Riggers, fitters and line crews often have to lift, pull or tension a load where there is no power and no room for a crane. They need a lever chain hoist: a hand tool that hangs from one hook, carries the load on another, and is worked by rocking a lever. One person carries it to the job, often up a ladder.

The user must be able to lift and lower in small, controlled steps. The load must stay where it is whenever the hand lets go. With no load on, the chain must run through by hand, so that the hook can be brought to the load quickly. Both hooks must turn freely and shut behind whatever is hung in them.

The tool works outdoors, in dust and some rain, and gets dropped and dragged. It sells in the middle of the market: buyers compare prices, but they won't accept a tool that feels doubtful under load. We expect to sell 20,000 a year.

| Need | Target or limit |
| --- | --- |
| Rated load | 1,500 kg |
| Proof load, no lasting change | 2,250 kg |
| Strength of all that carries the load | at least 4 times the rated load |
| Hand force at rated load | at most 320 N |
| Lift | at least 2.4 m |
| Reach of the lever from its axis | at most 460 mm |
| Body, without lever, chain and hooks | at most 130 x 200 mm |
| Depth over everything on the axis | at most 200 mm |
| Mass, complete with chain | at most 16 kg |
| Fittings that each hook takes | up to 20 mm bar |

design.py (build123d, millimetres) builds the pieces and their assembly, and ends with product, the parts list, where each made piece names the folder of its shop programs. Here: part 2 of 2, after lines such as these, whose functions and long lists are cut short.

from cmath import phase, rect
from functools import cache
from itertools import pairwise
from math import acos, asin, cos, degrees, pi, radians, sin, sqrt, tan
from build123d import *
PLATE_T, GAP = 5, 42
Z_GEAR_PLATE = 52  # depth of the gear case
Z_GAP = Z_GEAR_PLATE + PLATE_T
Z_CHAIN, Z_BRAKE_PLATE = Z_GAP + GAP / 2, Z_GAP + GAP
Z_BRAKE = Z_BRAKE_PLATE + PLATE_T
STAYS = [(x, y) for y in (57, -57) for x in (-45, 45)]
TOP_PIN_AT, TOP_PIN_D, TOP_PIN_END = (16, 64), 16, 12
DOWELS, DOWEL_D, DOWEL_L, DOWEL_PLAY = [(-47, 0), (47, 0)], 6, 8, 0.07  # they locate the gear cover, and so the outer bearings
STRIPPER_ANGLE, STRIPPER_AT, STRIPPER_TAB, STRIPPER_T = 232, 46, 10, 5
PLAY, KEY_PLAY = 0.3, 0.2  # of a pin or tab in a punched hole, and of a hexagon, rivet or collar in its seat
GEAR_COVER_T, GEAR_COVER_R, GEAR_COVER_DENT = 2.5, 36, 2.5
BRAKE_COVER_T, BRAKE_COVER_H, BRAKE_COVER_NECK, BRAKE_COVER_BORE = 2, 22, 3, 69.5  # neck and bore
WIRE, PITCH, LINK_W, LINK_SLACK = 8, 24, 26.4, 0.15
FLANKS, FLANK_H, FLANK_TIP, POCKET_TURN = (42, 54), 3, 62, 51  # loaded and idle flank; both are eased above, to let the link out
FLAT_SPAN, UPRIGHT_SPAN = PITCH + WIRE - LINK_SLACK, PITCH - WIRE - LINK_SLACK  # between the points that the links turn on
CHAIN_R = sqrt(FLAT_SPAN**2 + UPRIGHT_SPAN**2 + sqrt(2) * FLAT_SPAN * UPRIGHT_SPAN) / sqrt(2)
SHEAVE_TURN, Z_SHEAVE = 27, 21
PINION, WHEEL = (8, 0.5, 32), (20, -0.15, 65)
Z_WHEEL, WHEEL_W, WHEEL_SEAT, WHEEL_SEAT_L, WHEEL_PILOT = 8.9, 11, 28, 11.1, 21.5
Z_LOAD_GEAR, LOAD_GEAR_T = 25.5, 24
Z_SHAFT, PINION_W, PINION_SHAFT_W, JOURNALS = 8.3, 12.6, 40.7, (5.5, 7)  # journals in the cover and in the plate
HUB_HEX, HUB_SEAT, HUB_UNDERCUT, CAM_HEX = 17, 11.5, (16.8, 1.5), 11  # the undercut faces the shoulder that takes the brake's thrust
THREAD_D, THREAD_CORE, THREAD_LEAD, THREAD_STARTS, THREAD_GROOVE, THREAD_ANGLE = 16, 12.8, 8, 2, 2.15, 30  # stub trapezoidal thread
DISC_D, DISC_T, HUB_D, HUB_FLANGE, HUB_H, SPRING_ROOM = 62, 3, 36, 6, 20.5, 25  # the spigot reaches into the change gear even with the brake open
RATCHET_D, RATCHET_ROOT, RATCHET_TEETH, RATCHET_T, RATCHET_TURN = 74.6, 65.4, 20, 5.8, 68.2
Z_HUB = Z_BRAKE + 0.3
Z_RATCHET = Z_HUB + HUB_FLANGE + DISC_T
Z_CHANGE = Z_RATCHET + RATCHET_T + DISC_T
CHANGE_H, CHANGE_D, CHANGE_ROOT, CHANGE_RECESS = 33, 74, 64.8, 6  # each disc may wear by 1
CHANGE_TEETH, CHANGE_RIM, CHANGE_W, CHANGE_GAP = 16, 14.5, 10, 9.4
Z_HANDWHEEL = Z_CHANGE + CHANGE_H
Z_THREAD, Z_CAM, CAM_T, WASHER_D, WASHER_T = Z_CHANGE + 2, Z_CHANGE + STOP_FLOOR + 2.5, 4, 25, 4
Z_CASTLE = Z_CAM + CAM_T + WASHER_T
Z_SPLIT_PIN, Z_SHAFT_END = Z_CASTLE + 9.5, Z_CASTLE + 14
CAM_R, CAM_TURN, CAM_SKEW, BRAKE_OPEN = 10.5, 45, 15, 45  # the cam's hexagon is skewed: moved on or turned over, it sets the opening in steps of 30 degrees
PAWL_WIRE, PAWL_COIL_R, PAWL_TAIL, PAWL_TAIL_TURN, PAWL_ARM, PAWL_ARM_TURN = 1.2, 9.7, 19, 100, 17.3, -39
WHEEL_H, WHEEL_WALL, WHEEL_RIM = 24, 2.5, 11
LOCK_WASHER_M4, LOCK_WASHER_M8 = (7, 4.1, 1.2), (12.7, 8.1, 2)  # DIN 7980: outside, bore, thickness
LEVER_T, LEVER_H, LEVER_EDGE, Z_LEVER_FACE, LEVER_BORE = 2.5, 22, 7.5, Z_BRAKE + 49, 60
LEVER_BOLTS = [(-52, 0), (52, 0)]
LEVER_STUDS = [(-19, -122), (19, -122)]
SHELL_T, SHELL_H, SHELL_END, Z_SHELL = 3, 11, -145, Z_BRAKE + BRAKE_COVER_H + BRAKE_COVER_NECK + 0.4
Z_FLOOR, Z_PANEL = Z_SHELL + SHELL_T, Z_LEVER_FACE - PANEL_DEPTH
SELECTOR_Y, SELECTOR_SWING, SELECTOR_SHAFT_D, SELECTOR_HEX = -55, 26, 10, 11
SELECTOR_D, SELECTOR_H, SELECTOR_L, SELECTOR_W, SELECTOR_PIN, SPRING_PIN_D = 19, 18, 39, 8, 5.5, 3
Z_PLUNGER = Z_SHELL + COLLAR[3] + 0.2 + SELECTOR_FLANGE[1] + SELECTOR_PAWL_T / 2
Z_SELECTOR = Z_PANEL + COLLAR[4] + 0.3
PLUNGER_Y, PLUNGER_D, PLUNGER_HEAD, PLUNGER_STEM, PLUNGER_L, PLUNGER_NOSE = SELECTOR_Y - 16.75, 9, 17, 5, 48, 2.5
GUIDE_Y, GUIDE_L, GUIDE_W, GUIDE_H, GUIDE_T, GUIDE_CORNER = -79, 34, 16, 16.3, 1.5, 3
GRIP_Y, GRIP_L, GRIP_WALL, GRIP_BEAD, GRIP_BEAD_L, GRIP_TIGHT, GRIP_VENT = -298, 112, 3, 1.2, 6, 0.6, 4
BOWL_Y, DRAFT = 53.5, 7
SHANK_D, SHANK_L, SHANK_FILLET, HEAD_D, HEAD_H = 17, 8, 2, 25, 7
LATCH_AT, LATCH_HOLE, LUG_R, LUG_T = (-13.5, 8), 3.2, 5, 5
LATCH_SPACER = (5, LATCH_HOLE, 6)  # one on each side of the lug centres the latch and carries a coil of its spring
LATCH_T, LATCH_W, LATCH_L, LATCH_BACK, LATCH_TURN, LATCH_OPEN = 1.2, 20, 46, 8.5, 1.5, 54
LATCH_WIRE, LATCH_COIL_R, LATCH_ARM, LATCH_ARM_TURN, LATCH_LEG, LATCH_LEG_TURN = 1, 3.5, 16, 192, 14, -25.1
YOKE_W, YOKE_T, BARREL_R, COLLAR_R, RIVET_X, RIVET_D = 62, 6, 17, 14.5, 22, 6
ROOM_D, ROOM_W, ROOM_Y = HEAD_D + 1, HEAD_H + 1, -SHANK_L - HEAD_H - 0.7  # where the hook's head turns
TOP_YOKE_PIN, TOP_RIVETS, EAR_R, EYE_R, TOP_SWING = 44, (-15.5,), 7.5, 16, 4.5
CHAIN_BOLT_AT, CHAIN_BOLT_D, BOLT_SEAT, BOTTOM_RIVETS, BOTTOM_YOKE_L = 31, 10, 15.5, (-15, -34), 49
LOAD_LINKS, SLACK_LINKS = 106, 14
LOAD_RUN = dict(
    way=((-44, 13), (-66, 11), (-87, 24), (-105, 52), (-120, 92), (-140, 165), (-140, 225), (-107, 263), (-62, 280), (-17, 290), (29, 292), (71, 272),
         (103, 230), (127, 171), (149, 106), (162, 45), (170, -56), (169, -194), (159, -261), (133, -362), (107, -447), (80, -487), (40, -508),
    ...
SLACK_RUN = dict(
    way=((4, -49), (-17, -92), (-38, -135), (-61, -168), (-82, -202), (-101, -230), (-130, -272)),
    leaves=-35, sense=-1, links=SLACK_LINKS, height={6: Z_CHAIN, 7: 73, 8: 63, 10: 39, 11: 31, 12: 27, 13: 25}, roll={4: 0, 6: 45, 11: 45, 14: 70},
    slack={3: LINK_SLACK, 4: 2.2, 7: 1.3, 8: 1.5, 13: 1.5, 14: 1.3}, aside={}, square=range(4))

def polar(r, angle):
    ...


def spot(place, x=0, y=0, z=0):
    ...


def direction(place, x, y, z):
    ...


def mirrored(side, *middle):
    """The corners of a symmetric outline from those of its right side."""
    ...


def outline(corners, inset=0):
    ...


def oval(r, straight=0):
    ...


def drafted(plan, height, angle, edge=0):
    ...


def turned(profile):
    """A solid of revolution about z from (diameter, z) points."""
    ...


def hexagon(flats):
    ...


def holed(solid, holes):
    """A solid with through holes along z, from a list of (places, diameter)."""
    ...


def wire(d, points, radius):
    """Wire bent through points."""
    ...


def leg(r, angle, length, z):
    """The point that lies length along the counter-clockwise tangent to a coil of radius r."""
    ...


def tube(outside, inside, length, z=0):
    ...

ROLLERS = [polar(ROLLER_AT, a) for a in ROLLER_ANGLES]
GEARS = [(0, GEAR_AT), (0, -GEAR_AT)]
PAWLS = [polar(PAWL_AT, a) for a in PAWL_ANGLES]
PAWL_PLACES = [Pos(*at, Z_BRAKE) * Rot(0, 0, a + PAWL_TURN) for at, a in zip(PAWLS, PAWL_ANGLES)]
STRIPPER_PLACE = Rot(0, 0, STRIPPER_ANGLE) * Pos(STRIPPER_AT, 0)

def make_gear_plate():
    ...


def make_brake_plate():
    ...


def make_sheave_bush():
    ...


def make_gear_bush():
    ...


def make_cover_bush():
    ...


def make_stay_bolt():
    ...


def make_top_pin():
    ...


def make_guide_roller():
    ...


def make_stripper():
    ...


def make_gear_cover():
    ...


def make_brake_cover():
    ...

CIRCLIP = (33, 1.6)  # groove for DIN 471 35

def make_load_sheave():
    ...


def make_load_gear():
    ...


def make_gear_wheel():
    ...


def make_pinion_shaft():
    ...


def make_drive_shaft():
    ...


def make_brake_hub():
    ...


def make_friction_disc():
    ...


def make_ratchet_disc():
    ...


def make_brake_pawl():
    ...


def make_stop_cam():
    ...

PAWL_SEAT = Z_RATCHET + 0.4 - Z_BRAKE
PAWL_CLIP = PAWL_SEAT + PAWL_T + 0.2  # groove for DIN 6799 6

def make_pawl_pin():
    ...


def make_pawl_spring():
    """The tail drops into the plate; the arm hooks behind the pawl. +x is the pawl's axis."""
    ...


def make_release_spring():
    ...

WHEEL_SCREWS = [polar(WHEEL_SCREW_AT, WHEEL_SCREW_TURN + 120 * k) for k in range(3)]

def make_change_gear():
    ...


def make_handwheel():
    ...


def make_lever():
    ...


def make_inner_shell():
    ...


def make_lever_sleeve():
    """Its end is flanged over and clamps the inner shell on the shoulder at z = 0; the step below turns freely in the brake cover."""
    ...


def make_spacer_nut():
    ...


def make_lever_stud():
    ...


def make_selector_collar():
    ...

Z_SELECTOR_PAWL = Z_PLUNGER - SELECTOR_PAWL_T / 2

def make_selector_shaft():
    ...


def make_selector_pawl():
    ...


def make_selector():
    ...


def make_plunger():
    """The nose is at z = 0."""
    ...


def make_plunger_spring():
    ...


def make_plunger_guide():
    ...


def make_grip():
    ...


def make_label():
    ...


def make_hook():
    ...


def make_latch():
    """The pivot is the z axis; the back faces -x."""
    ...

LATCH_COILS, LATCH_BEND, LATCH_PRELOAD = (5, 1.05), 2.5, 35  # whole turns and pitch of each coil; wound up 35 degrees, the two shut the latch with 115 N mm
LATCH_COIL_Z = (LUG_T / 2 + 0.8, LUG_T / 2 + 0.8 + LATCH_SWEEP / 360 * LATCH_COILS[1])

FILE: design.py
def make_latch_spring():
    """A double spring with a coil on each side of the lug. Its bow bears on the latch's back, its two legs on the hook's neck."""
    inner, outer = LATCH_COIL_Z
    arm, foot = (LATCH_COIL_R, LATCH_ARM_TURN), (LATCH_COIL_R, LATCH_LEG_TURN)
    with BuildPart() as spring:
        add(tube(2 * LATCH_COIL_R + LATCH_WIRE + 0.04, 2 * LATCH_COIL_R - LATCH_WIRE - 0.04, outer - inner + LATCH_WIRE + 0.04, inner - LATCH_WIRE / 2 - 0.02))  # the coils
        add(wire(LATCH_WIRE, [leg(*arm, 0, outer), leg(*arm, -LATCH_ARM, outer), leg(*arm, -LATCH_ARM, 0)], LATCH_BEND))
        start, end = leg(*foot, 0, inner), leg(*foot, LATCH_LEG, inner)
        with Locations(Plane(start, z_dir=Vector(end) - Vector(start))):
            Cylinder(LATCH_WIRE / 2, LATCH_LEG, align=(Align.CENTER, Align.CENTER, Align.MIN))
        mirror(about=Plane.XY)
    return spring.part


def along_shank(profile):
    """A solid of revolution about y from (radius, y, corner radius) points."""
    with BuildPart() as part:
        with BuildSketch():
            add(outline(profile))
        revolve(axis=Axis.Y)
    return part.part


def between_drafts(y0, y1, angle=5):
    """What lies above z = 0 between two drafted end faces."""
    return Pos(0, (y0 + y1) / 2) * drafted(outline(mirrored([(80, (y0 - y1) / 2, 0), (80, (y1 - y0) / 2, 0)])), 40, angle)


def barrel(end):
    """The collar's face is at y = 0."""
    with BuildPart() as part:
        add(along_shank([(0, 1, 0), (COLLAR_R, 1, 0), (COLLAR_R, -5, 3), (BARREL_R, -9, 3), (BARREL_R, -end - 1, 0), (0, -end - 1, 0)]))
        add(between_drafts(-end, 0), mode=Mode.INTERSECT)
    return part.part


def yoke_half(flange, end):
    with BuildPart() as half:
        add(drafted(outline(flange), YOKE_T, DRAFT, 1.5))
        add(barrel(end))
        seat = SHANK_D / 2 + 0.75  # it widens to clear the shank's fillet
        add(along_shank([(0, 1, 0), (seat, 1, 0), (seat, 2.5 - SHANK_L, 0), (seat + SHANK_FILLET, -SHANK_L - 1, 1), (0, -SHANK_L - HEAD_H, 0)]), mode=Mode.SUBTRACT)
    return half.part


def rivet_spots(rows):
    return [(x, y) for y in rows for x in (-RIVET_X, RIVET_X)]


def top_yoke_forging():
    flange = mirrored([(EYE_R + 2, -TOP_YOKE_PIN - EYE_R - 2, EYE_R + 1), (EYE_R + 2, TOP_RIVETS[0] - EAR_R, 3),
                       *[(RIVET_X + EAR_R, TOP_RIVETS[0] + side * EAR_R, EAR_R - 0.2) for side in (-1, 1)]])
    with BuildPart() as half:
        add(yoke_half(flange, TOP_YOKE_PIN))
        with Locations((0, -TOP_YOKE_PIN)):
            Cone(EYE_R + 1, EYE_R - 1.5, GAP / 2 - 0.6, align=(Align.CENTER, Align.CENTER, Align.MIN))
        fillet(half.edges().group_by(Axis.Z)[-1], 2)
    return half.part


def bottom_yoke_forging():
    flange = mirrored([(YOKE_W / 2, BOTTOM_RIVETS[1] - 10, 4), (YOKE_W / 2, BOTTOM_RIVETS[0] + 10, 8)])  # as end stop it bears on the plates' edges, inside the smaller corners
    with BuildPart() as half:
        add(yoke_half(flange, BOTTOM_YOKE_L))
        split(bisect_by=Plane.XY.offset(BOLT_SEAT), keep=Keep.BOTTOM)
        with Locations((0, -CHAIN_BOLT_AT - 13)):  # bed of the last link
            add(drafted(oval(LINK_W / 2 + 1, 16), WIRE / 2 + 0.6, DRAFT, 2), mode=Mode.SUBTRACT)
        mouth = -CHAIN_BOLT_AT - 10  # room for the next link
        add(along_shank([(0, mouth + 2, 0), (9, mouth, 4), (14.5, -BOTTOM_YOKE_L - 1, 0), (0, -BOTTOM_YOKE_L - 1, 0)]), mode=Mode.SUBTRACT)
    return half.part


TOP_YOKE_HOLES = [(rivet_spots(TOP_RIVETS), RIVET_D + KEY_PLAY), ([(0, -TOP_YOKE_PIN)], TOP_PIN_D + 0.5)]
BOTTOM_YOKE_HOLES = [(rivet_spots(BOTTOM_RIVETS), RIVET_D + KEY_PLAY), ([(0, -CHAIN_BOLT_AT)], CHAIN_BOLT_D + KEY_PLAY)]


def head_room():
    return Rot(-90, 0, 0) * turned([(0, ROOM_Y), (ROOM_D, ROOM_Y), (ROOM_D, ROOM_Y + ROOM_W), (0, ROOM_Y + ROOM_W)])


def make_top_yoke():
    return holed(top_yoke_forging() - head_room(), TOP_YOKE_HOLES)


def make_bottom_yoke():
    return holed(bottom_yoke_forging() - head_room(), BOTTOM_YOKE_HOLES)


CHAIN_BOLT_GRIP, CHAIN_BOLT_L, CHAIN_BOLT_HEAD, CHAIN_BOLT_DENT = 2 * BOLT_SEAT - 2, 2 * BOLT_SEAT + 10.5, (13, 5), (8, 0.6)
CHAIN_BOLT = [(0, -CHAIN_BOLT_L), (6.8, -CHAIN_BOLT_L), (8, 0.6 - CHAIN_BOLT_L), (8, -CHAIN_BOLT_GRIP), (CHAIN_BOLT_D, 0.5 - CHAIN_BOLT_GRIP), (CHAIN_BOLT_D, 0)]


def hex_head(flats, height):
    corner, c = flats / cos(pi / 6), flats / 20
    with BuildPart() as head:
        with BuildSketch():
            add(hexagon(flats))
        extrude(amount=height)
        add(turned([(0, 0), (flats - 0.1, 0), (corner + 0.1, c), (corner + 0.1, height - c), (flats - 0.1, height), (0, height)]), mode=Mode.INTERSECT)
    return head.part


def make_chain_bolt():
    with BuildPart() as bolt:
        add(turned([*CHAIN_BOLT, (0, 0)]))
        add(hex_head(*CHAIN_BOLT_HEAD))
        with Locations((0, 0, CHAIN_BOLT_HEAD[1])):
            Hole(CHAIN_BOLT_DENT[0] / 2, CHAIN_BOLT_DENT[1])
    return bolt.part


# ---- Bought parts

def make_chain_link():
    with BuildPart() as link:
        with BuildSketch(mode=Mode.PRIVATE) as eye:
            SlotOverall(FLAT_SPAN, LINK_W - WIRE)
        path = eye.sketch.wire()
        with BuildSketch(Plane(path @ 0, z_dir=path % 0)):
            Circle(WIRE / 2)
        sweep(path=path)
    return link.part


def lock_nut(d, flats, hex_h, height):
    with BuildPart() as nut:
        add(hex_head(flats, hex_h))
        add(turned([(0, hex_h), (0.94 * flats, hex_h), (0.8 * flats, height), (0, height)]))
        Hole(d / 2)
    return nut.part


def shank(d, length):
    return turned([(0, -length), (0.85 * d, -length), (d, 0.075 * d - length), (d, 0), (0, 0)])


def hex_bolt(d, length, flats, height):
    return shank(d, length) + hex_head(flats, height)


def pan_screw(d, length, head, height):
    with BuildPart() as screw:
        Cylinder(head / 2, height, align=(Align.CENTER, Align.CENTER, Align.MIN))
        fillet(screw.edges().sort_by(Axis.Z)[-1], height / 2)
        with BuildSketch(Plane.XY.offset(height)):
            Rectangle(d, d / 4)
            Rectangle(d / 4, d)
        extrude(amount=-height / 2, mode=Mode.SUBTRACT)
        add(shank(d, length))
    return screw.part


def make_rivet():
    with BuildPart() as rivet:
        Cylinder(RIVET_D / 2, 2 * YOKE_T, align=(Align.CENTER, Align.CENTER, Align.MAX))
        for plane in (Plane.XY, Plane((0, 0, -2 * YOKE_T), z_dir=(0, 0, -1))):
            with Locations(plane):
                add(along_shank([(0, 0, 0), (5.25, 0, 0), (5.25, 3.6, 3.4), (0, 3.6, 0)]), rotation=(90, 0, 0))
    return rivet.part


def open_ring(outside, inside, t, mouth):
    with BuildPart() as ring:
        add(tube(outside, inside, t))
        Box(outside, mouth, 2 * t, align=(Align.MIN, Align.CENTER, Align.CENTER), mode=Mode.SUBTRACT)
    return ring.part


def make_castle_nut():
    with BuildPart() as nut:
        add(hex_head(16, 12))
        Hole(5)
        with BuildSketch(Plane.XY.offset(8)):
            with PolarLocations(7, 6, 30):
                Rectangle(6, 2.8)
        extrude(amount=4, mode=Mode.SUBTRACT)
    return nut.part


def make_split_pin():
    with BuildPart() as pin:
        Cylinder(1.15, 17.4, rotation=(90, 0, 0))
        with Locations((0, 10.2)):
            Torus(1.7, 0.7)
        for side in (-1, 1):
            add(wire(1.1, [(side * 0.5, -6, 0), (side * 0.5, -8.8, 0), (side * 6, -8.8, 0)], 0.8))
    return pin.part


# ---- The chain as it lies

ROOT_POCKET = SHEAVE_TURN + POCKET_TURN  # the flat link in this pocket is the first of both runs


def between(table, k):
    """The value at k on straight lines through a table."""
    k = min(max(k, min(table)), max(table))
    return next(u + (v - u) * (k - a) / (b - a) for (a, u), (b, v) in pairwise(table.items()) if k <= b)

@cache
def track(way, leaves, sense):
    line = Spline(*[leg(CHAIN_R, leaves, sense * ahead, 0) for ahead in (0, 10)], *way)
    return [complex(p.X, p.Y) for p in line.positions([k / 8000 for k in range(8001)])]

def arms(run, k):
    """From the middle of link k to its two joints. Links that lie square turn on the wires of the standing ones, slanted links where they touch."""
    return [(PITCH - between(run["slack"], j) + (1 if k % 2 else -1) * WIRE * cos(radians(2 * between(run["roll"], j)))) / 2 for j in (k, k + 1)]


def joints(run, lifted=0):
    """The points (plan, height) that the links of a run turn on, after the sheave has turned clockwise by lifted."""
    start, end = ROOT_POCKET - lifted + run["sense"] * degrees(asin(FLAT_SPAN / 2 / CHAIN_R)), run["leaves"]
    points = [rect(CHAIN_R, radians(start + (end - start) * k / 400)) for k in range(400)] + track(run["way"], end, run["sense"])
    ahead, pins = pairwise(points), [(points[0], Z_CHAIN)]
    for k in range(run["links"]):
        last, before = pins[-1]
        z = max(between(run["height"], k + 1), WIRE / 2 + (LINK_W - WIRE) / 2 * cos(radians(min(45, *[between(run["roll"], j) for j in (k, k + 2)]))))
        step, side = sqrt(sum(arms(run, k)) ** 2 - (z - before) ** 2), 1j * run["aside"].get(k + k % 2, 0)
        reach = next(r for p, q in ahead if abs(r := p + side * (q - p) / abs(q - p) - last) >= step)
        pins.append((last + reach / abs(reach) * step, z))
    return pins


def link_places(run, lifted=0):
    return [Pos(a.real, a.imag, za) * Rot(0, 0, degrees(phase(b - a))) * Rot(0, degrees(phase(complex(abs(b - a), za - zb))), 0)
            * Pos(arms(run, k)[0], 0) * Rot(90 * (k % 2) - between(run["roll"], k + 0.5), 0, 0)
            for k, ((a, za), (b, zb)) in enumerate(pairwise(joints(run, lifted)))]


def chain_bends(lifted):
    bends = {}
    for name, run in RUNS.items():
        links = zip(pairwise(joints(run)), pairwise(joints(run, lifted)))
        turns = [-lifted] + [degrees(phase((d[0] - c[0]) / (b[0] - a[0]))) for (a, b), (c, d) in links]
        bends |= {f"{name} {k}": round(b - a, 2) for k, (a, b) in enumerate(pairwise(turns), 1)}
    return bends


RUNS = {"load": LOAD_RUN, "slack": SLACK_RUN}
LOAD_PLACES, SLACK_PLACES = link_places(LOAD_RUN), link_places(SLACK_RUN)
ROOT_PLACE = Rot(0, 0, ROOT_POCKET) * Pos(sqrt(CHAIN_R**2 - FLAT_SPAN**2 / 4), 0, Z_CHAIN) * Rot(0, 0, 90) * Rot(90, 0, 0)
FLIP = Rot(0, 180, 0)
TOP_YOKE = Pos(*TOP_PIN_AT, Z_CHAIN) * Rot(0, 0, TOP_SWING) * Pos(0, TOP_YOKE_PIN)
# The end stop is a second bottom yoke; the last link lies flat in the sheave's pockets, so it comes up across both plates
CHAIN_ENDS = [places[-1] * Pos(CHAIN_BOLT_AT + (PITCH - CHAIN_BOLT_D) / 2 - 0.05, 0) * Rot(0, 0, -90) for places in (LOAD_PLACES, SLACK_PLACES)]
BOTTOM_YOKE, END_STOP = CHAIN_ENDS
HOOKS = [TOP_YOKE, BOTTOM_YOKE * Rot(0, -8, 0)]
LATCHES = [hook * Pos(*LATCH_AT) * Rot(0, 0, LATCH_TURN) for hook in HOOKS]
GEAR_PLACES = [Pos(*at, Z_WHEEL) * Rot(0, 0, 360 / PINION[0] + 180 * k) for k, at in enumerate(GEARS)]
DOWN_LEVER = Rot(90, 0, 0)  # z toward the grip

if __name__ == "__main__":
    stay_bolt, roller, hook, latch, latch_spring = make_stay_bolt(), make_guide_roller(), make_hook(), make_latch(), make_latch_spring()
    sheave_bush, gear_bush, cover_bush, wheel, pinion_shaft = make_sheave_bush(), make_gear_bush(), make_cover_bush(), make_gear_wheel(), make_pinion_shaft()
    dowel = turned([(0, 0), (DOWEL_D - 1, 0), (DOWEL_D, 0.5), (DOWEL_D, DOWEL_L - 0.5), (DOWEL_D - 1, DOWEL_L), (0, DOWEL_L)])
    disc, pawl, pawl_pin, pawl_spring = make_friction_disc(), make_brake_pawl(), make_pawl_pin(), make_pawl_spring()
    collar, spacer, stud = make_selector_collar(), make_spacer_nut(), make_lever_stud()
    top_yoke, bottom_yoke, chain_bolt, rivet, link = make_top_yoke(), make_bottom_yoke(), make_chain_bolt(), make_rivet(), make_chain_link()
    nut_m8, nut_m6, nut_m3, clip = lock_nut(8, 13, 6.8, 9.2), lock_nut(6, 10, 5.2, 7), lock_nut(3, 5.5, 2.4, 4), open_ring(12, 6, 0.7, 5.2)
    lever_bolt, wheel_screw, latch_screw = hex_bolt(8, 16, 13, 5.3), pan_screw(4, 8, 8, 3.1), pan_screw(3, 25, 5.6, 2.4)
    lever_washer, wheel_washer = open_ring(*LOCK_WASHER_M8, 0.8), open_ring(*LOCK_WASHER_M4, 0.5)
    assembly = Compound(children=[
        Pos(0, 0, Z_GEAR_PLATE) * make_gear_plate(),  # Gear plate-1
        Pos(0, 0, Z_BRAKE_PLATE) * make_brake_plate(),  # Brake plate-1
        *[Pos(*at, Z_GAP) * stay_bolt for at in STAYS],  # Stay bolt
        Pos(0, 0, Z_GEAR_PLATE) * FLIP * make_gear_cover(),  # Gear cover-1
        Pos(0, 0, Z_BRAKE) * make_brake_cover(),  # Brake cover-1
        *[Pos(*at, Z_GEAR_PLATE - GEAR_COVER_T) * FLIP * nut_m8 for at in STAYS],  # Lock nut
        *[Pos(*at, Z_BRAKE + BRAKE_COVER_T) * Rot(0, 0, 30) * nut_m8 for at in STAYS],  # Lock nut
        *[end * Pos(0, -CHAIN_BOLT_AT, -BOLT_SEAT) * FLIP * nut_m8 for end in CHAIN_ENDS],  # Lock nut
        Pos(0, 0, Z_GAP) * sheave_bush,  # Sheave bush-1
        Pos(0, 0, Z_BRAKE_PLATE) * FLIP * sheave_bush,  # Sheave bush-2
        *[Pos(*at, Z_GEAR_PLATE) * FLIP * gear_bush for at in GEARS],  # Gear bush
        *[Pos(*at, GEAR_COVER_DENT + GEAR_COVER_T) * cover_bush for at in GEARS],  # Cover bush
        *[Pos(*at, Z_GAP - DOWEL_L) * dowel for at in DOWELS],  # Dowel
        *[Pos(*at, Z_GAP + PLAY) * roller for at in ROLLERS],  # Guide roller
        STRIPPER_PLACE * Location(Plane((0, STRIPPER_T / 2, Z_CHAIN), x_dir=(0, 0, 1), z_dir=(0, -1, 0))) * make_stripper(),  # Stripper-1
        Pos(*TOP_PIN_AT, Z_GAP + PLAY / 2) * make_top_pin(),  # Top pin-1
        Pos(0, 0, Z_SHEAVE) * Rot(0, 0, SHEAVE_TURN) * make_load_sheave(),  # Load sheave-1
        Pos(0, 0, Z_LOAD_GEAR) * Rot(0, 0, SHEAVE_TURN) * make_load_gear(),  # Load gear-1
        Pos(0, 0, Z_LOAD_GEAR - 1.55) * open_ring(42, CIRCLIP[0], 1.5, 4),  # Circlip-1
        *[place * pinion_shaft for place in GEAR_PLACES],  # Pinion shaft
        *[place * wheel for place in GEAR_PLACES],  # Gear wheel
        Pos(0, 0, Z_SHAFT) * make_drive_shaft(),  # Drive shaft-1
        Pos(0, 0, Z_HUB) * make_brake_hub(),  # Brake hub-1
        *[Pos(0, 0, z) * disc for z in (Z_RATCHET - DISC_T, Z_RATCHET + RATCHET_T)],  # Friction disc
        Pos(0, 0, Z_RATCHET) * Rot(0, 0, RATCHET_TURN) * make_ratchet_disc(),  # Ratchet disc-1
        *[place * pawl_pin for place in PAWL_PLACES],  # Pawl pin
        *[place * Pos(0, 0, PAWL_SEAT) * pawl for place in PAWL_PLACES],  # Brake pawl
        *[place * Pos(0, 0, PAWL_WIRE / 2 + 0.1) * pawl_spring for place in PAWL_PLACES],  # Pawl spring
        *[place * Pos(0, 0, PAWL_CLIP) * clip for place in PAWL_PLACES],  # Pawl clip
        Pos(0, 0, Z_HUB + HUB_SEAT) * make_release_spring(),  # Release spring-1
        Pos(0, 0, Z_CHANGE) * make_change_gear(),  # Change gear-1
        Pos(0, 0, Z_CAM) * Rot(0, 0, CAM_TURN) * make_stop_cam(),  # Stop cam-1
        Pos(0, 0, Z_HANDWHEEL) * make_handwheel(),  # Handwheel-1
        *[Pos(*at, Z_HANDWHEEL + WHEEL_WALL) * wheel_washer for at in WHEEL_SCREWS],  # Handwheel washer
        *[Pos(*at, Z_HANDWHEEL + WHEEL_WALL + LOCK_WASHER_M4[2]) * wheel_screw for at in WHEEL_SCREWS],  # Handwheel screw
        Pos(0, 0, Z_CAM + CAM_T) * tube(WASHER_D, 10.5, WASHER_T),  # Shaft washer-1
        Pos(0, 0, Z_CASTLE) * make_castle_nut(),  # Castle nut-1
        Pos(0, 0, Z_SPLIT_PIN) * make_split_pin(),  # Split pin-1
        Pos(0, 0, Z_SHELL) * make_lever_sleeve(),  # Lever sleeve-1
        Pos(0, 0, Z_SHELL + SHELL_H) * FLIP * make_inner_shell(),  # Inner shell-1
        Pos(0, 0, Z_LEVER_FACE - LEVER_H) * make_lever(),  # Lever-1
        *[Pos(*at, Z_FLOOR) * spacer for at in LEVER_BOLTS],  # Spacer nut
        *[Pos(*at, Z_LEVER_FACE) * lever_washer for at in LEVER_BOLTS],  # Lever washer
        *[Pos(*at, Z_LEVER_FACE + LOCK_WASHER_M8[2]) * Rot(0, 0, 10) * lever_bolt for at in LEVER_BOLTS],  # Lever bolt
        *[Pos(*at, Z_FLOOR) * stud for at in LEVER_STUDS],  # Lever stud
        *[Pos(*at, Z_SHELL) * FLIP * nut_m6 for at in LEVER_STUDS],  # Stud nut
        Pos(0, SELECTOR_Y, Z_SHELL) * FLIP * collar,  # Selector collar-1
        Pos(0, SELECTOR_Y, Z_PANEL) * collar,  # Selector collar-2
        Pos(0, SELECTOR_Y, Z_SELECTOR_PAWL) * make_selector_shaft(),  # Selector shaft-1
        Pos(0, SELECTOR_Y, Z_SELECTOR_PAWL) * make_selector_pawl(),  # Selector pawl-1
        Pos(0, SELECTOR_Y, Z_SELECTOR) * make_selector(),  # Selector-1
        Pos(-9, SELECTOR_Y, Z_SELECTOR + SELECTOR_PIN) * Rot(0, 90, 0) * tube(SPRING_PIN_D, 1.8, 18),  # Spring pin-1
        Pos(0, GUIDE_Y, Z_FLOOR) * Rot(0, 0, -90) * make_plunger_guide(),  # Plunger guide-1
        Pos(0, PLUNGER_Y, Z_PLUNGER) * Rot(-90, 0, 0) * make_plunger(),  # Plunger-1
        Pos(0, PLUNGER_Y - PLUNGER_HEAD, Z_PLUNGER) * DOWN_LEVER * make_plunger_spring(),  # Plunger spring-1
        Pos(0, GRIP_Y, Z_LEVER_FACE - LEVER_H / 2) * DOWN_LEVER * make_grip(),  # Grip-1
        Pos(0, 0, Z_PANEL) * make_label(),  # Label-1
        *[TOP_YOKE * side * top_yoke for side in (FLIP, Pos())],  # Top yoke
        *[end * side * bottom_yoke for end in CHAIN_ENDS for side in (FLIP, Pos())],  # Bottom yoke
        *[TOP_YOKE * Pos(*at, YOKE_T) * rivet for at in rivet_spots(TOP_RIVETS)],  # Rivet
        *[end * Pos(*at, YOKE_T) * rivet for end in CHAIN_ENDS for at in rivet_spots(BOTTOM_RIVETS)],  # Rivet
        *[end * Pos(0, -CHAIN_BOLT_AT, BOLT_SEAT) * chain_bolt for end in CHAIN_ENDS],  # Chain bolt
        *[place * hook for place in HOOKS],  # Hook
        *[place * latch for place in LATCHES],  # Latch
        *[place * latch_spring for place in LATCHES],  # Latch spring
        *[place * side * tube(*LATCH_SPACER, LUG_T / 2 + 0.15) for place in LATCHES for side in (Pos(), FLIP)],  # Latch spacer
        *[place * Pos(0, 0, LATCH_W / 2 + 0.1) * latch_screw for place in LATCHES],  # Latch screw
        *[place * Pos(0, 0, -LATCH_W / 2 - 0.1) * FLIP * nut_m3 for place in LATCHES],  # Latch nut
        *[place * link for place in [ROOT_PLACE, *LOAD_PLACES, *SLACK_PLACES]],  # Chain link
    ])

    def copies(name, count, first=1):
        return [f"{name}-{k}" for k in range(first, first + count)]

    def made(material, finish, *names, **more):
        return {name: {"folder": name.lower().replace(" ", "_"), "material": material, "finish": finish, **more} for name in names}

    def hinge(name, on, moves, at, axis=(0, 0, 1), **more):
        return {"name": name, "type": "hinge", "on": on, "moves": moves, "at": at, "axis": axis, **more}

    def put(names, way=(0, 0, 1), travel=120, **more):
        return {"put": names if isinstance(names, list) else [names], "from": way, "travel": travel, **more}

    def hook_steps(k, yoke, half, rivets):
        latch = LATCHES[k - 1]
        return [{"put": [f"Hook-{k}"]}, put(f"Latch spring-{k}", direction(latch, -1, -0.5, 0), 40),
                put(f"Latch spacer-{2 * k - 1}", direction(latch, 0, 0, 1)), put(f"Latch spacer-{2 * k}", direction(latch, 0, 0, -1)),
                {"put": [f"Latch-{k}"], "path": [direction(latch, -1, -6, 0), direction(latch, -40, -45, 0)]},
                put(f"Latch screw-{k}", direction(latch, 0, 0, 1)), put(f"Latch nut-{k}", direction(latch, 0, 0, -1)),
                put(f"{half}-1", direction(yoke, 0, 0, -1)), put(f"{half}-2", direction(yoke, 0, 0, 1)), put(rivets, direction(yoke, 0, 0, 1))]

    def stroke(n):
        """The lever goes back with its pawl riding over the teeth, then lifts for the nth time."""
        return [{"move": {"selector": -SELECTOR_RIDES}, "seconds": 0.1}, {"move": {"lever": STROKE - TOOTH}, "seconds": 0.6},
                {"move": {"selector": -SELECTOR_SWING}, "seconds": 0.1},
                {"move": {"lever": -TOOTH, "ratchet": -n * STROKE, **chain_bends(n * STROKE / RATIO)}, "seconds": 1.2}]

    ORANGE, YELLOW, BRIGHT, BLACK, DOWN = "#f2622e paint", "#b9a37a zinc", "zinc steel", "blackened steel", (0, 0, -1)
    ALLOY, CASE, HEADING = "alloy steel 42CrMo4", "case-hardening steel 16MnCr5", "cold-heading steel C10C"
    STAGE = WHEEL[0] / PINION[0]
    RATIO, TOOTH = STAGE**2, 360 / CHANGE_TEETH
    STROKE, SELECTOR_RIDES = 3 * TOOTH, 15
    RATED, HAND = 14715, 345  # newtons on the hook at 1.5 t, and the most on the grip; about 285 lift the load
    LINKS = copies("Chain link", 1 + LOAD_LINKS + SLACK_LINKS)
    CHAIN = [f"{name} {k + 1}" for name, run in RUNS.items() for k in range(run["links"])]
    LAST = f"load {LOAD_LINKS}"
    bodies = {
        "frame": ["Gear plate-1"], "roller 1": ["Guide roller-1"], "roller 2": ["Guide roller-2"],
        # The friction discs lie loose on the hub and slip on either face
        "drive": ["Drive shaft-1", "Brake hub-1", *copies("Friction disc", 2), "Stop cam-1", "Shaft washer-1", "Castle nut-1", "Split pin-1", "Release spring-1"],
        "gear 1": ["Pinion shaft-1", "Gear wheel-1"], "gear 2": ["Pinion shaft-2", "Gear wheel-2"],
        "sheave": ["Load sheave-1", "Load gear-1", "Circlip-1", LINKS[0]],
        "ratchet": ["Ratchet disc-1"], "pawl 1": ["Brake pawl-1"], "pawl 2": ["Brake pawl-2"],
        "change gear": ["Change gear-1", "Handwheel-1", *copies("Handwheel washer", 3), *copies("Handwheel screw", 3)],
        "lever": ["Lever-1", "Inner shell-1", "Lever sleeve-1", "Grip-1", "Label-1", "Plunger guide-1", "Plunger spring-1",
                  *[c for name in ("Spacer nut", "Lever washer", "Lever bolt", "Lever stud", "Stud nut", "Selector collar") for c in copies(name, 2)]],
        "selector": ["Selector shaft-1", "Selector pawl-1", "Selector-1", "Spring pin-1"], "plunger": ["Plunger-1"],
        "top yoke": [*copies("Top yoke", 2), *copies("Rivet", 2)],
        **{f"hook {k}": [f"{name}-{k}" for name in ("Hook", "Latch screw", "Latch nut", "Latch spring")] + copies("Latch spacer", 2, 2 * k - 1) for k in (1, 2)},
        **{f"latch {k}": [f"Latch-{k}"] for k in (1, 2)},
        **{body: [link] for body, link in zip(CHAIN, LINKS[1:])},
    }
    # The bottom yoke and the end stop swing on the last links
    bodies[LAST] += [*copies("Bottom yoke", 2), *copies("Rivet", 4, 3), "Chain bolt-1", "Lock nut-9"]
    bodies[f"slack {SLACK_LINKS}"] += [*copies("Bottom yoke", 2, 3), *copies("Rivet", 4, 7), "Chain bolt-2", "Lock nut-10"]
    product = {
        "name": "Lever chain hoist",
        "yearly": 20000,
        "pieces": {
            **made("structural steel S355", YELLOW, "Gear plate", "Brake plate", "Stripper", "Latch"),
            **made("steel DC01", ORANGE, "Gear cover", "Brake cover", "Plunger guide"),
            **made("structural steel S355", ORANGE, "Lever", "Inner shell"),
            **made("mild steel S235", BRIGHT, "Lever sleeve", set=True),
            **made("bolt steel 23MnB4", YELLOW, "Stay bolt"),
            **made(HEADING, ORANGE, "Spacer nut", "Lever stud", "Selector collar"),
            **made(HEADING, BRIGHT, "Guide roller"),
            **made(CASE, BLACK, "Pawl pin", set=True),
            **made(CASE, BLACK, "Drive shaft", "Pinion shaft", "Gear wheel", "Load gear", "Change gear", "Ratchet disc", "Brake pawl", "Selector pawl", "Stop cam", "Plunger"),
            **made(ALLOY, BLACK, "Load sheave", "Top pin", "Selector shaft"),
            **made(ALLOY, BRIGHT, "Chain bolt"),
            **made(ALLOY, ORANGE, "Hook"),
            **made("steel C45", ORANGE, "Top yoke", "Bottom yoke"),
            **made("steel C45", BLACK, "Brake hub"),
            **made("phosphor bronze", "bronze", "Sheave bush", "Gear bush", "Cover bush"),
            **made("bakelite", "#4a4038 plastic", "Friction disc"),  # a friction compound of phenolic resin and fibre
            **made("zinc", "chrome", "Handwheel"),

            **made("zinc", "zinc", "Selector"),
            **made("rubber", "black rubber", "Grip"),
            **made("PVC", "black plastic", "Label"),
            **made("spring steel", "steel", "Release spring", "Plunger spring"),
            **made("spring steel", BRIGHT, "Pawl spring", "Latch spring"),
            "Chain link": {"bought": "load chain 8 x 24, grade 80, EN 818-7", "finish": BRIGHT, "material": "steel", "grams": 33},
            "Circlip": {"bought": "circlip DIN 471 35 x 1.5", "finish": BLACK, "material": "spring steel", "flexible": True},
            "Shaft washer": {"bought": "thick washer DIN 7349 10.5 x 25 x 4", "finish": BLACK, "material": "steel"},

            "Castle nut": {"bought": "castle nut DIN 935 M10", "finish": BLACK, "material": "steel",
                           "threads": [{"male": False, "d": 10, "pitch": 1.5, "from": [0, 0, 0], "to": [0, 0, 8]}]},
            "Split pin": {"bought": "split pin ISO 1234 2.5 x 25", "finish": BRIGHT, "material": "steel", "set": True},
            "Spring pin": {"bought": "spring pin ISO 8752 3 x 18", "finish": BLACK, "material": "spring steel"},
            "Lever washer": {"bought": "spring washer DIN 7980 8", "finish": BLACK, "material": "spring steel"},
            "Handwheel washer": {"bought": "spring washer DIN 7980 4", "finish": BRIGHT, "material": "spring steel"},
            "Latch spacer": {"bought": "spacer sleeve for M3, 3.2 x 5 x 6", "finish": "brass", "material": "brass"},
            "Lock nut": {"bought": "ISO7040 M8", "finish": YELLOW}, "Stud nut": {"bought": "ISO7040 M6"}, "Latch nut": {"bought": "ISO10511 M3"},
            "Lever bolt": {"bought": "ISO4017 M8x16", "finish": BLACK}, "Handwheel screw": {"bought": "ISO7045 M4x8"}, "Latch screw": {"bought": "ISO7045 M3x25"},
            "Pawl clip": {"bought": "DIN6799 6"}, "Dowel": {"bought": "ISO2338 6x8"},
            "Rivet": {"bought": "RIVET 6x12", "finish": ORANGE},  # named by its grip as set; it is bought as DIN 660 6 x 22, and painted with the yoke
        },
        "bodies": bodies,
        "joins": [
            ["Sheave bush-1", "Gear plate-1", "press"], ["Sheave bush-2", "Brake plate-1", "press"],
            *[[c, "Gear plate-1", "press"] for c in (*copies("Gear bush", 2), *copies("Stay bolt", 4), *copies("Dowel", 2))],
            *[[c, "Gear cover-1", "press"] for c in copies("Cover bush", 2)],
            *[[pin, "Brake plate-1", "stake"] for pin in copies("Pawl pin", 2)], ["Lever sleeve-1", "Inner shell-1", "stake"],
            *[[c, "Inner shell-1", "weld"] for c in (*copies("Spacer nut", 2), "Selector collar-1", "Plunger guide-1")],  # projection welds
            *[[c, "Lever-1", "weld"] for c in (*copies("Lever stud", 2), "Selector collar-2")],
            ["Spring pin-1", "Selector shaft-1", "press"], ["Grip-1", "Lever-1", "snap"], ["Label-1", "Lever-1", "glue"],
            [LINKS[LOAD_LINKS], "Chain bolt-1", "linked"], [LINKS[-1], "Chain bolt-2", "linked"],
        ],
        "joints": [
            hinge("drive", "frame", "drive", (0, 0, Z_CHAIN)),
            *[hinge(f"gear {k}", "frame", f"gear {k}", (*at, Z_GEAR_PLATE)) for k, at in enumerate(GEARS, 1)],
            *[hinge(f"roller {k}", "frame", f"roller {k}", (*at, Z_CHAIN)) for k, at in enumerate(ROLLERS, 1)],
            hinge("sheave", "frame", "sheave", (0, 0, Z_CHAIN)),
            hinge("ratchet", "frame", "ratchet", (0, 0, Z_RATCHET)),
            *[hinge(f"pawl {k}", "frame", f"pawl {k}", (*at, Z_RATCHET + 3), range=[-1, 14]) for k, at in enumerate(PAWLS, 1)],
            # The load shuts the brake, further as the discs wear; the handwheel opens it, and the release spring's drag keeps it open for a gentle pull
            {"name": "brake", "type": "screw", "on": "drive", "moves": "change gear", "at": (0, 0, Z_CHANGE + CHANGE_RIM), "axis": (0, 0, 1),
             "pitch": THREAD_LEAD, "range": [0, BRAKE_OPEN], "holds_by": "load"},
            hinge("lever", "frame", "lever", (0, 0, Z_FLOOR), holds_by="hand"),  # it turns on the change gear, and the frame only keeps it on
            hinge("selector", "lever", "selector", (0, SELECTOR_Y, Z_PLUNGER), range=[-SELECTOR_SWING, SELECTOR_SWING], holds_by=["Plunger-1", "Selector pawl-1"]),
            {"name": "plunger", "type": "slide", "on": "lever", "moves": "plunger", "at": (0, GUIDE_Y, Z_PLUNGER), "axis": (0, -1, 0), "range": [-1, 2]},
            *[hinge(f"{name} {k + 1}", f"{name} {k}" if k else "sheave", f"{name} {k + 1}", (p.real, p.imag, z), slack=True,
                    **({"limp": True, "range": [-45 if k else 0, 45]} if k in run["square"] else {}))
              for name, run in RUNS.items() for k, (p, z) in enumerate(joints(run)[:-1])],
            hinge("top yoke", "frame", "top yoke", (*TOP_PIN_AT, Z_CHAIN), slack=True),
            *[hinge(f"swivel {k}", on, f"hook {k}", spot(place, 0, -5), direction(place, 0, 1, 0), slack=True)
              for k, (on, place) in enumerate(zip(("top yoke", LAST), HOOKS), 1)],
            *[hinge(f"latch {k}", f"hook {k}", f"latch {k}", spot(place), direction(place, 0, 0, -1), range=[0, LATCH_OPEN]) for k, place in enumerate(LATCHES, 1)],
        ],
        "couples": [
            *[{"follows": f"gear {k}", "drive": "drive", "ratio": -1 / STAGE, "between": [f"Gear wheel-{k}", "Drive shaft-1"]} for k in (1, 2)],
            # Both pinion shafts drive the load gear
            {"follows": "sheave", "drive": "gear 1", "ratio": -1 / STAGE, "between": ["Load gear-1", "Pinion shaft-1"]},
        ],
        "followers": [
            *[{"joint": f"pawl {k}", "between": [f"Brake pawl-{k}", "Ratchet disc-1"], "toward": -1} for k in (1, 2)],
            # The pawl turns the change gear, which clamps the brake and so takes shaft and ratchet with it
            {"joint": "drive", "between": ["Change gear-1", "Selector pawl-1"], "pushed": True},
            {"joint": "plunger", "between": ["Plunger-1", "Selector pawl-1"], "toward": -1},
        ],
        "stops": [
            {"joint": "brake", "at": 0, "between": ["Change gear-1", "Friction disc-2"]}, {"joint": "brake", "at": BRAKE_OPEN, "between": ["Change gear-1", "Stop cam-1"]},
            *[{"joint": "selector", "at": side * SELECTOR_SWING, "between": ["Selector pawl-1", "Change gear-1"]} for side in (-1, 1)],
            *[{"joint": f"latch {k}", "at": at, "between": [f"Latch-{k}", f"Hook-{k}"]} for k in (1, 2) for at in (0, LATCH_OPEN)],
        ],
        "springs": [
            {"copy": "Release spring-1", "from": ["drive", (0, 0, Z_HUB + HUB_SEAT)], "to": ["change gear", (0, 0, Z_CHANGE + CHANGE_RECESS)]},
            {"copy": "Plunger spring-1", "from": ["plunger", (0, PLUNGER_Y - PLUNGER_HEAD, Z_PLUNGER)], "to": ["lever", (0, GUIDE_Y - GUIDE_L + GUIDE_T, Z_PLUNGER)]},
            *[{"copy": f"Pawl spring-{k}", "from": ["frame", spot(place, *leg(PAWL_COIL_R, PAWL_TAIL_TURN, -PAWL_TAIL, -3))],
               "to": [f"pawl {k}", spot(place, *leg(PAWL_COIL_R, PAWL_ARM_TURN, PAWL_ARM, PAWL_SEAT + 2))]} for k, place in enumerate(PAWL_PLACES, 1)],
            *[{"copy": f"Latch spring-{k}", "from": [f"hook {k}", spot(place, *leg(LATCH_COIL_R, LATCH_LEG_TURN, LATCH_LEG, LATCH_COIL_Z[0]))],
               "to": [f"latch {k}", spot(place, *leg(LATCH_COIL_R, LATCH_ARM_TURN, -LATCH_ARM, 0))]} for k, place in enumerate(LATCHES, 1)],
        ],
        "order": [
            {"group": "top hook", "steps": hook_steps(1, TOP_YOKE, "Top yoke", copies("Rivet", 2))},
            {"group": "bottom hook", "steps": hook_steps(2, BOTTOM_YOKE, "Bottom yoke", copies("Rivet", 4, 3))},
            {"group": "end stop", "steps": [{"put": ["Bottom yoke-3"]}, put("Bottom yoke-4", direction(END_STOP, 0, 0, 1)),
                                            put(copies("Rivet", 4, 7), direction(END_STOP, 0, 0, 1))]},
            {"group": "brake plate", "steps": [{"put": ["Brake plate-1"]}, put("Sheave bush-2", DOWN), put(copies("Pawl pin", 2))]},
            {"group": "gear cover", "steps": [{"put": ["Gear cover-1"]}, put(copies("Cover bush", 2))]},
            {"group": "inner shell", "steps": [{"put": ["Inner shell-1"]}, put("Selector collar-1", DOWN), put([*copies("Spacer nut", 2), "Plunger guide-1"])]},
            {"group": "brake cover", "steps": [{"put": ["Brake cover-1"]}, put("@inner shell"), put("Lever sleeve-1", DOWN)]},
            {"group": "lever", "steps": [{"put": ["Lever-1"]}, put("Selector collar-2"), put(copies("Lever stud", 2), DOWN)]},
            {"put": ["Gear plate-1"]}, put("Sheave bush-1"), put(copies("Gear bush", 2), DOWN), put(copies("Dowel", 2), DOWN), put(copies("Stay bolt", 4)),
            {"group": "sheave", "steps": [{"put": ["Load sheave-1"]}, put("Stripper-1", (*polar(1, STRIPPER_ANGLE), 0))]}, put("@sheave"),
            put(copies("Guide roller", 2)), put("Top pin-1"), put("@top hook"), put("@brake plate"),
            put("Load gear-1", DOWN), put("Circlip-1", DOWN), put("Drive shaft-1", DOWN, 200),
            put(copies("Pinion shaft", 2), DOWN), put(copies("Gear wheel", 2), DOWN), put("@gear cover", DOWN), put(copies("Lock nut", 4), DOWN),
            put("Brake hub-1"), put("Friction disc-1"), put(copies("Pawl spring", 2)), put("Ratchet disc-1"), put("Friction disc-2"), put(copies("Brake pawl", 2)),
            *[put(f"Pawl clip-{k}", direction(place, -1, 0, 0), 12) for k, place in enumerate(PAWL_PLACES, 1)],
            put("@brake cover"), put(copies("Lock nut", 4, 5)),
            {"group": "plunger", "steps": [{"put": ["Plunger-1"]}, put("Plunger spring-1", (0, -1, 0))]}, {"put": ["@plunger"], "path": [(0, 42, 0), (0, 0, 60)]},
            put("Release spring-1"), put("Change gear-1", travel=60, lead=THREAD_LEAD, at=(0, 0, Z_CHANGE)), put("Stop cam-1"),
            put("Selector shaft-1"), put("Selector pawl-1"), put("@lever"),
            put(copies("Lever washer", 2)), put(copies("Lever bolt", 2)), put(copies("Stud nut", 2), DOWN, 15),
            put("Label-1"), put("Selector-1"), put("Spring pin-1", (1, 0, 0), 25), put("Grip-1", (0, -1, 0)),
            put("Shaft washer-1"), put("Castle nut-1"), put("Split pin-1", (0, 1, 0), 30),
            put("Handwheel-1"), put(copies("Handwheel washer", 3)), put(copies("Handwheel screw", 3)),
            # The chain is bought in one length and wound in over the sheave; bottom hook and end stop then close its ends
            put(LINKS[-1]),
            *[{"put": [link], "in_place": "threaded"} for link in LINKS[-2:LOAD_LINKS:-1] + LINKS[:LOAD_LINKS + 1]],
            put("@bottom hook", direction(BOTTOM_YOKE, 0, 1, 0)), put("Chain bolt-1", direction(BOTTOM_YOKE, 0, 0, 1)), put("Lock nut-9", direction(BOTTOM_YOKE, 0, 0, -1)),
            put("@end stop", direction(END_STOP, 0, 1, 0), 40), put("Chain bolt-2", direction(END_STOP, 0, 0, 1)), put("Lock nut-10", direction(END_STOP, 0, 0, -1)),
        ],
        "show": [step for n in (1, 2, 3) for step in stroke(n)],
        "stands": False, "mounted": ["Hook-1"],
        "carries": [{"on": ["Hook-2"], "newtons": RATED, "way": direction(HOOKS[1], 0, 1, 0)}],
        "spec": {"loads": [{"joint": "lever", "newtons": HAND}], "work": [{"drive": "lever", "by": "arm", "out": "sheave", "newtons": round(RATED * CHAIN_R)}]},
    }
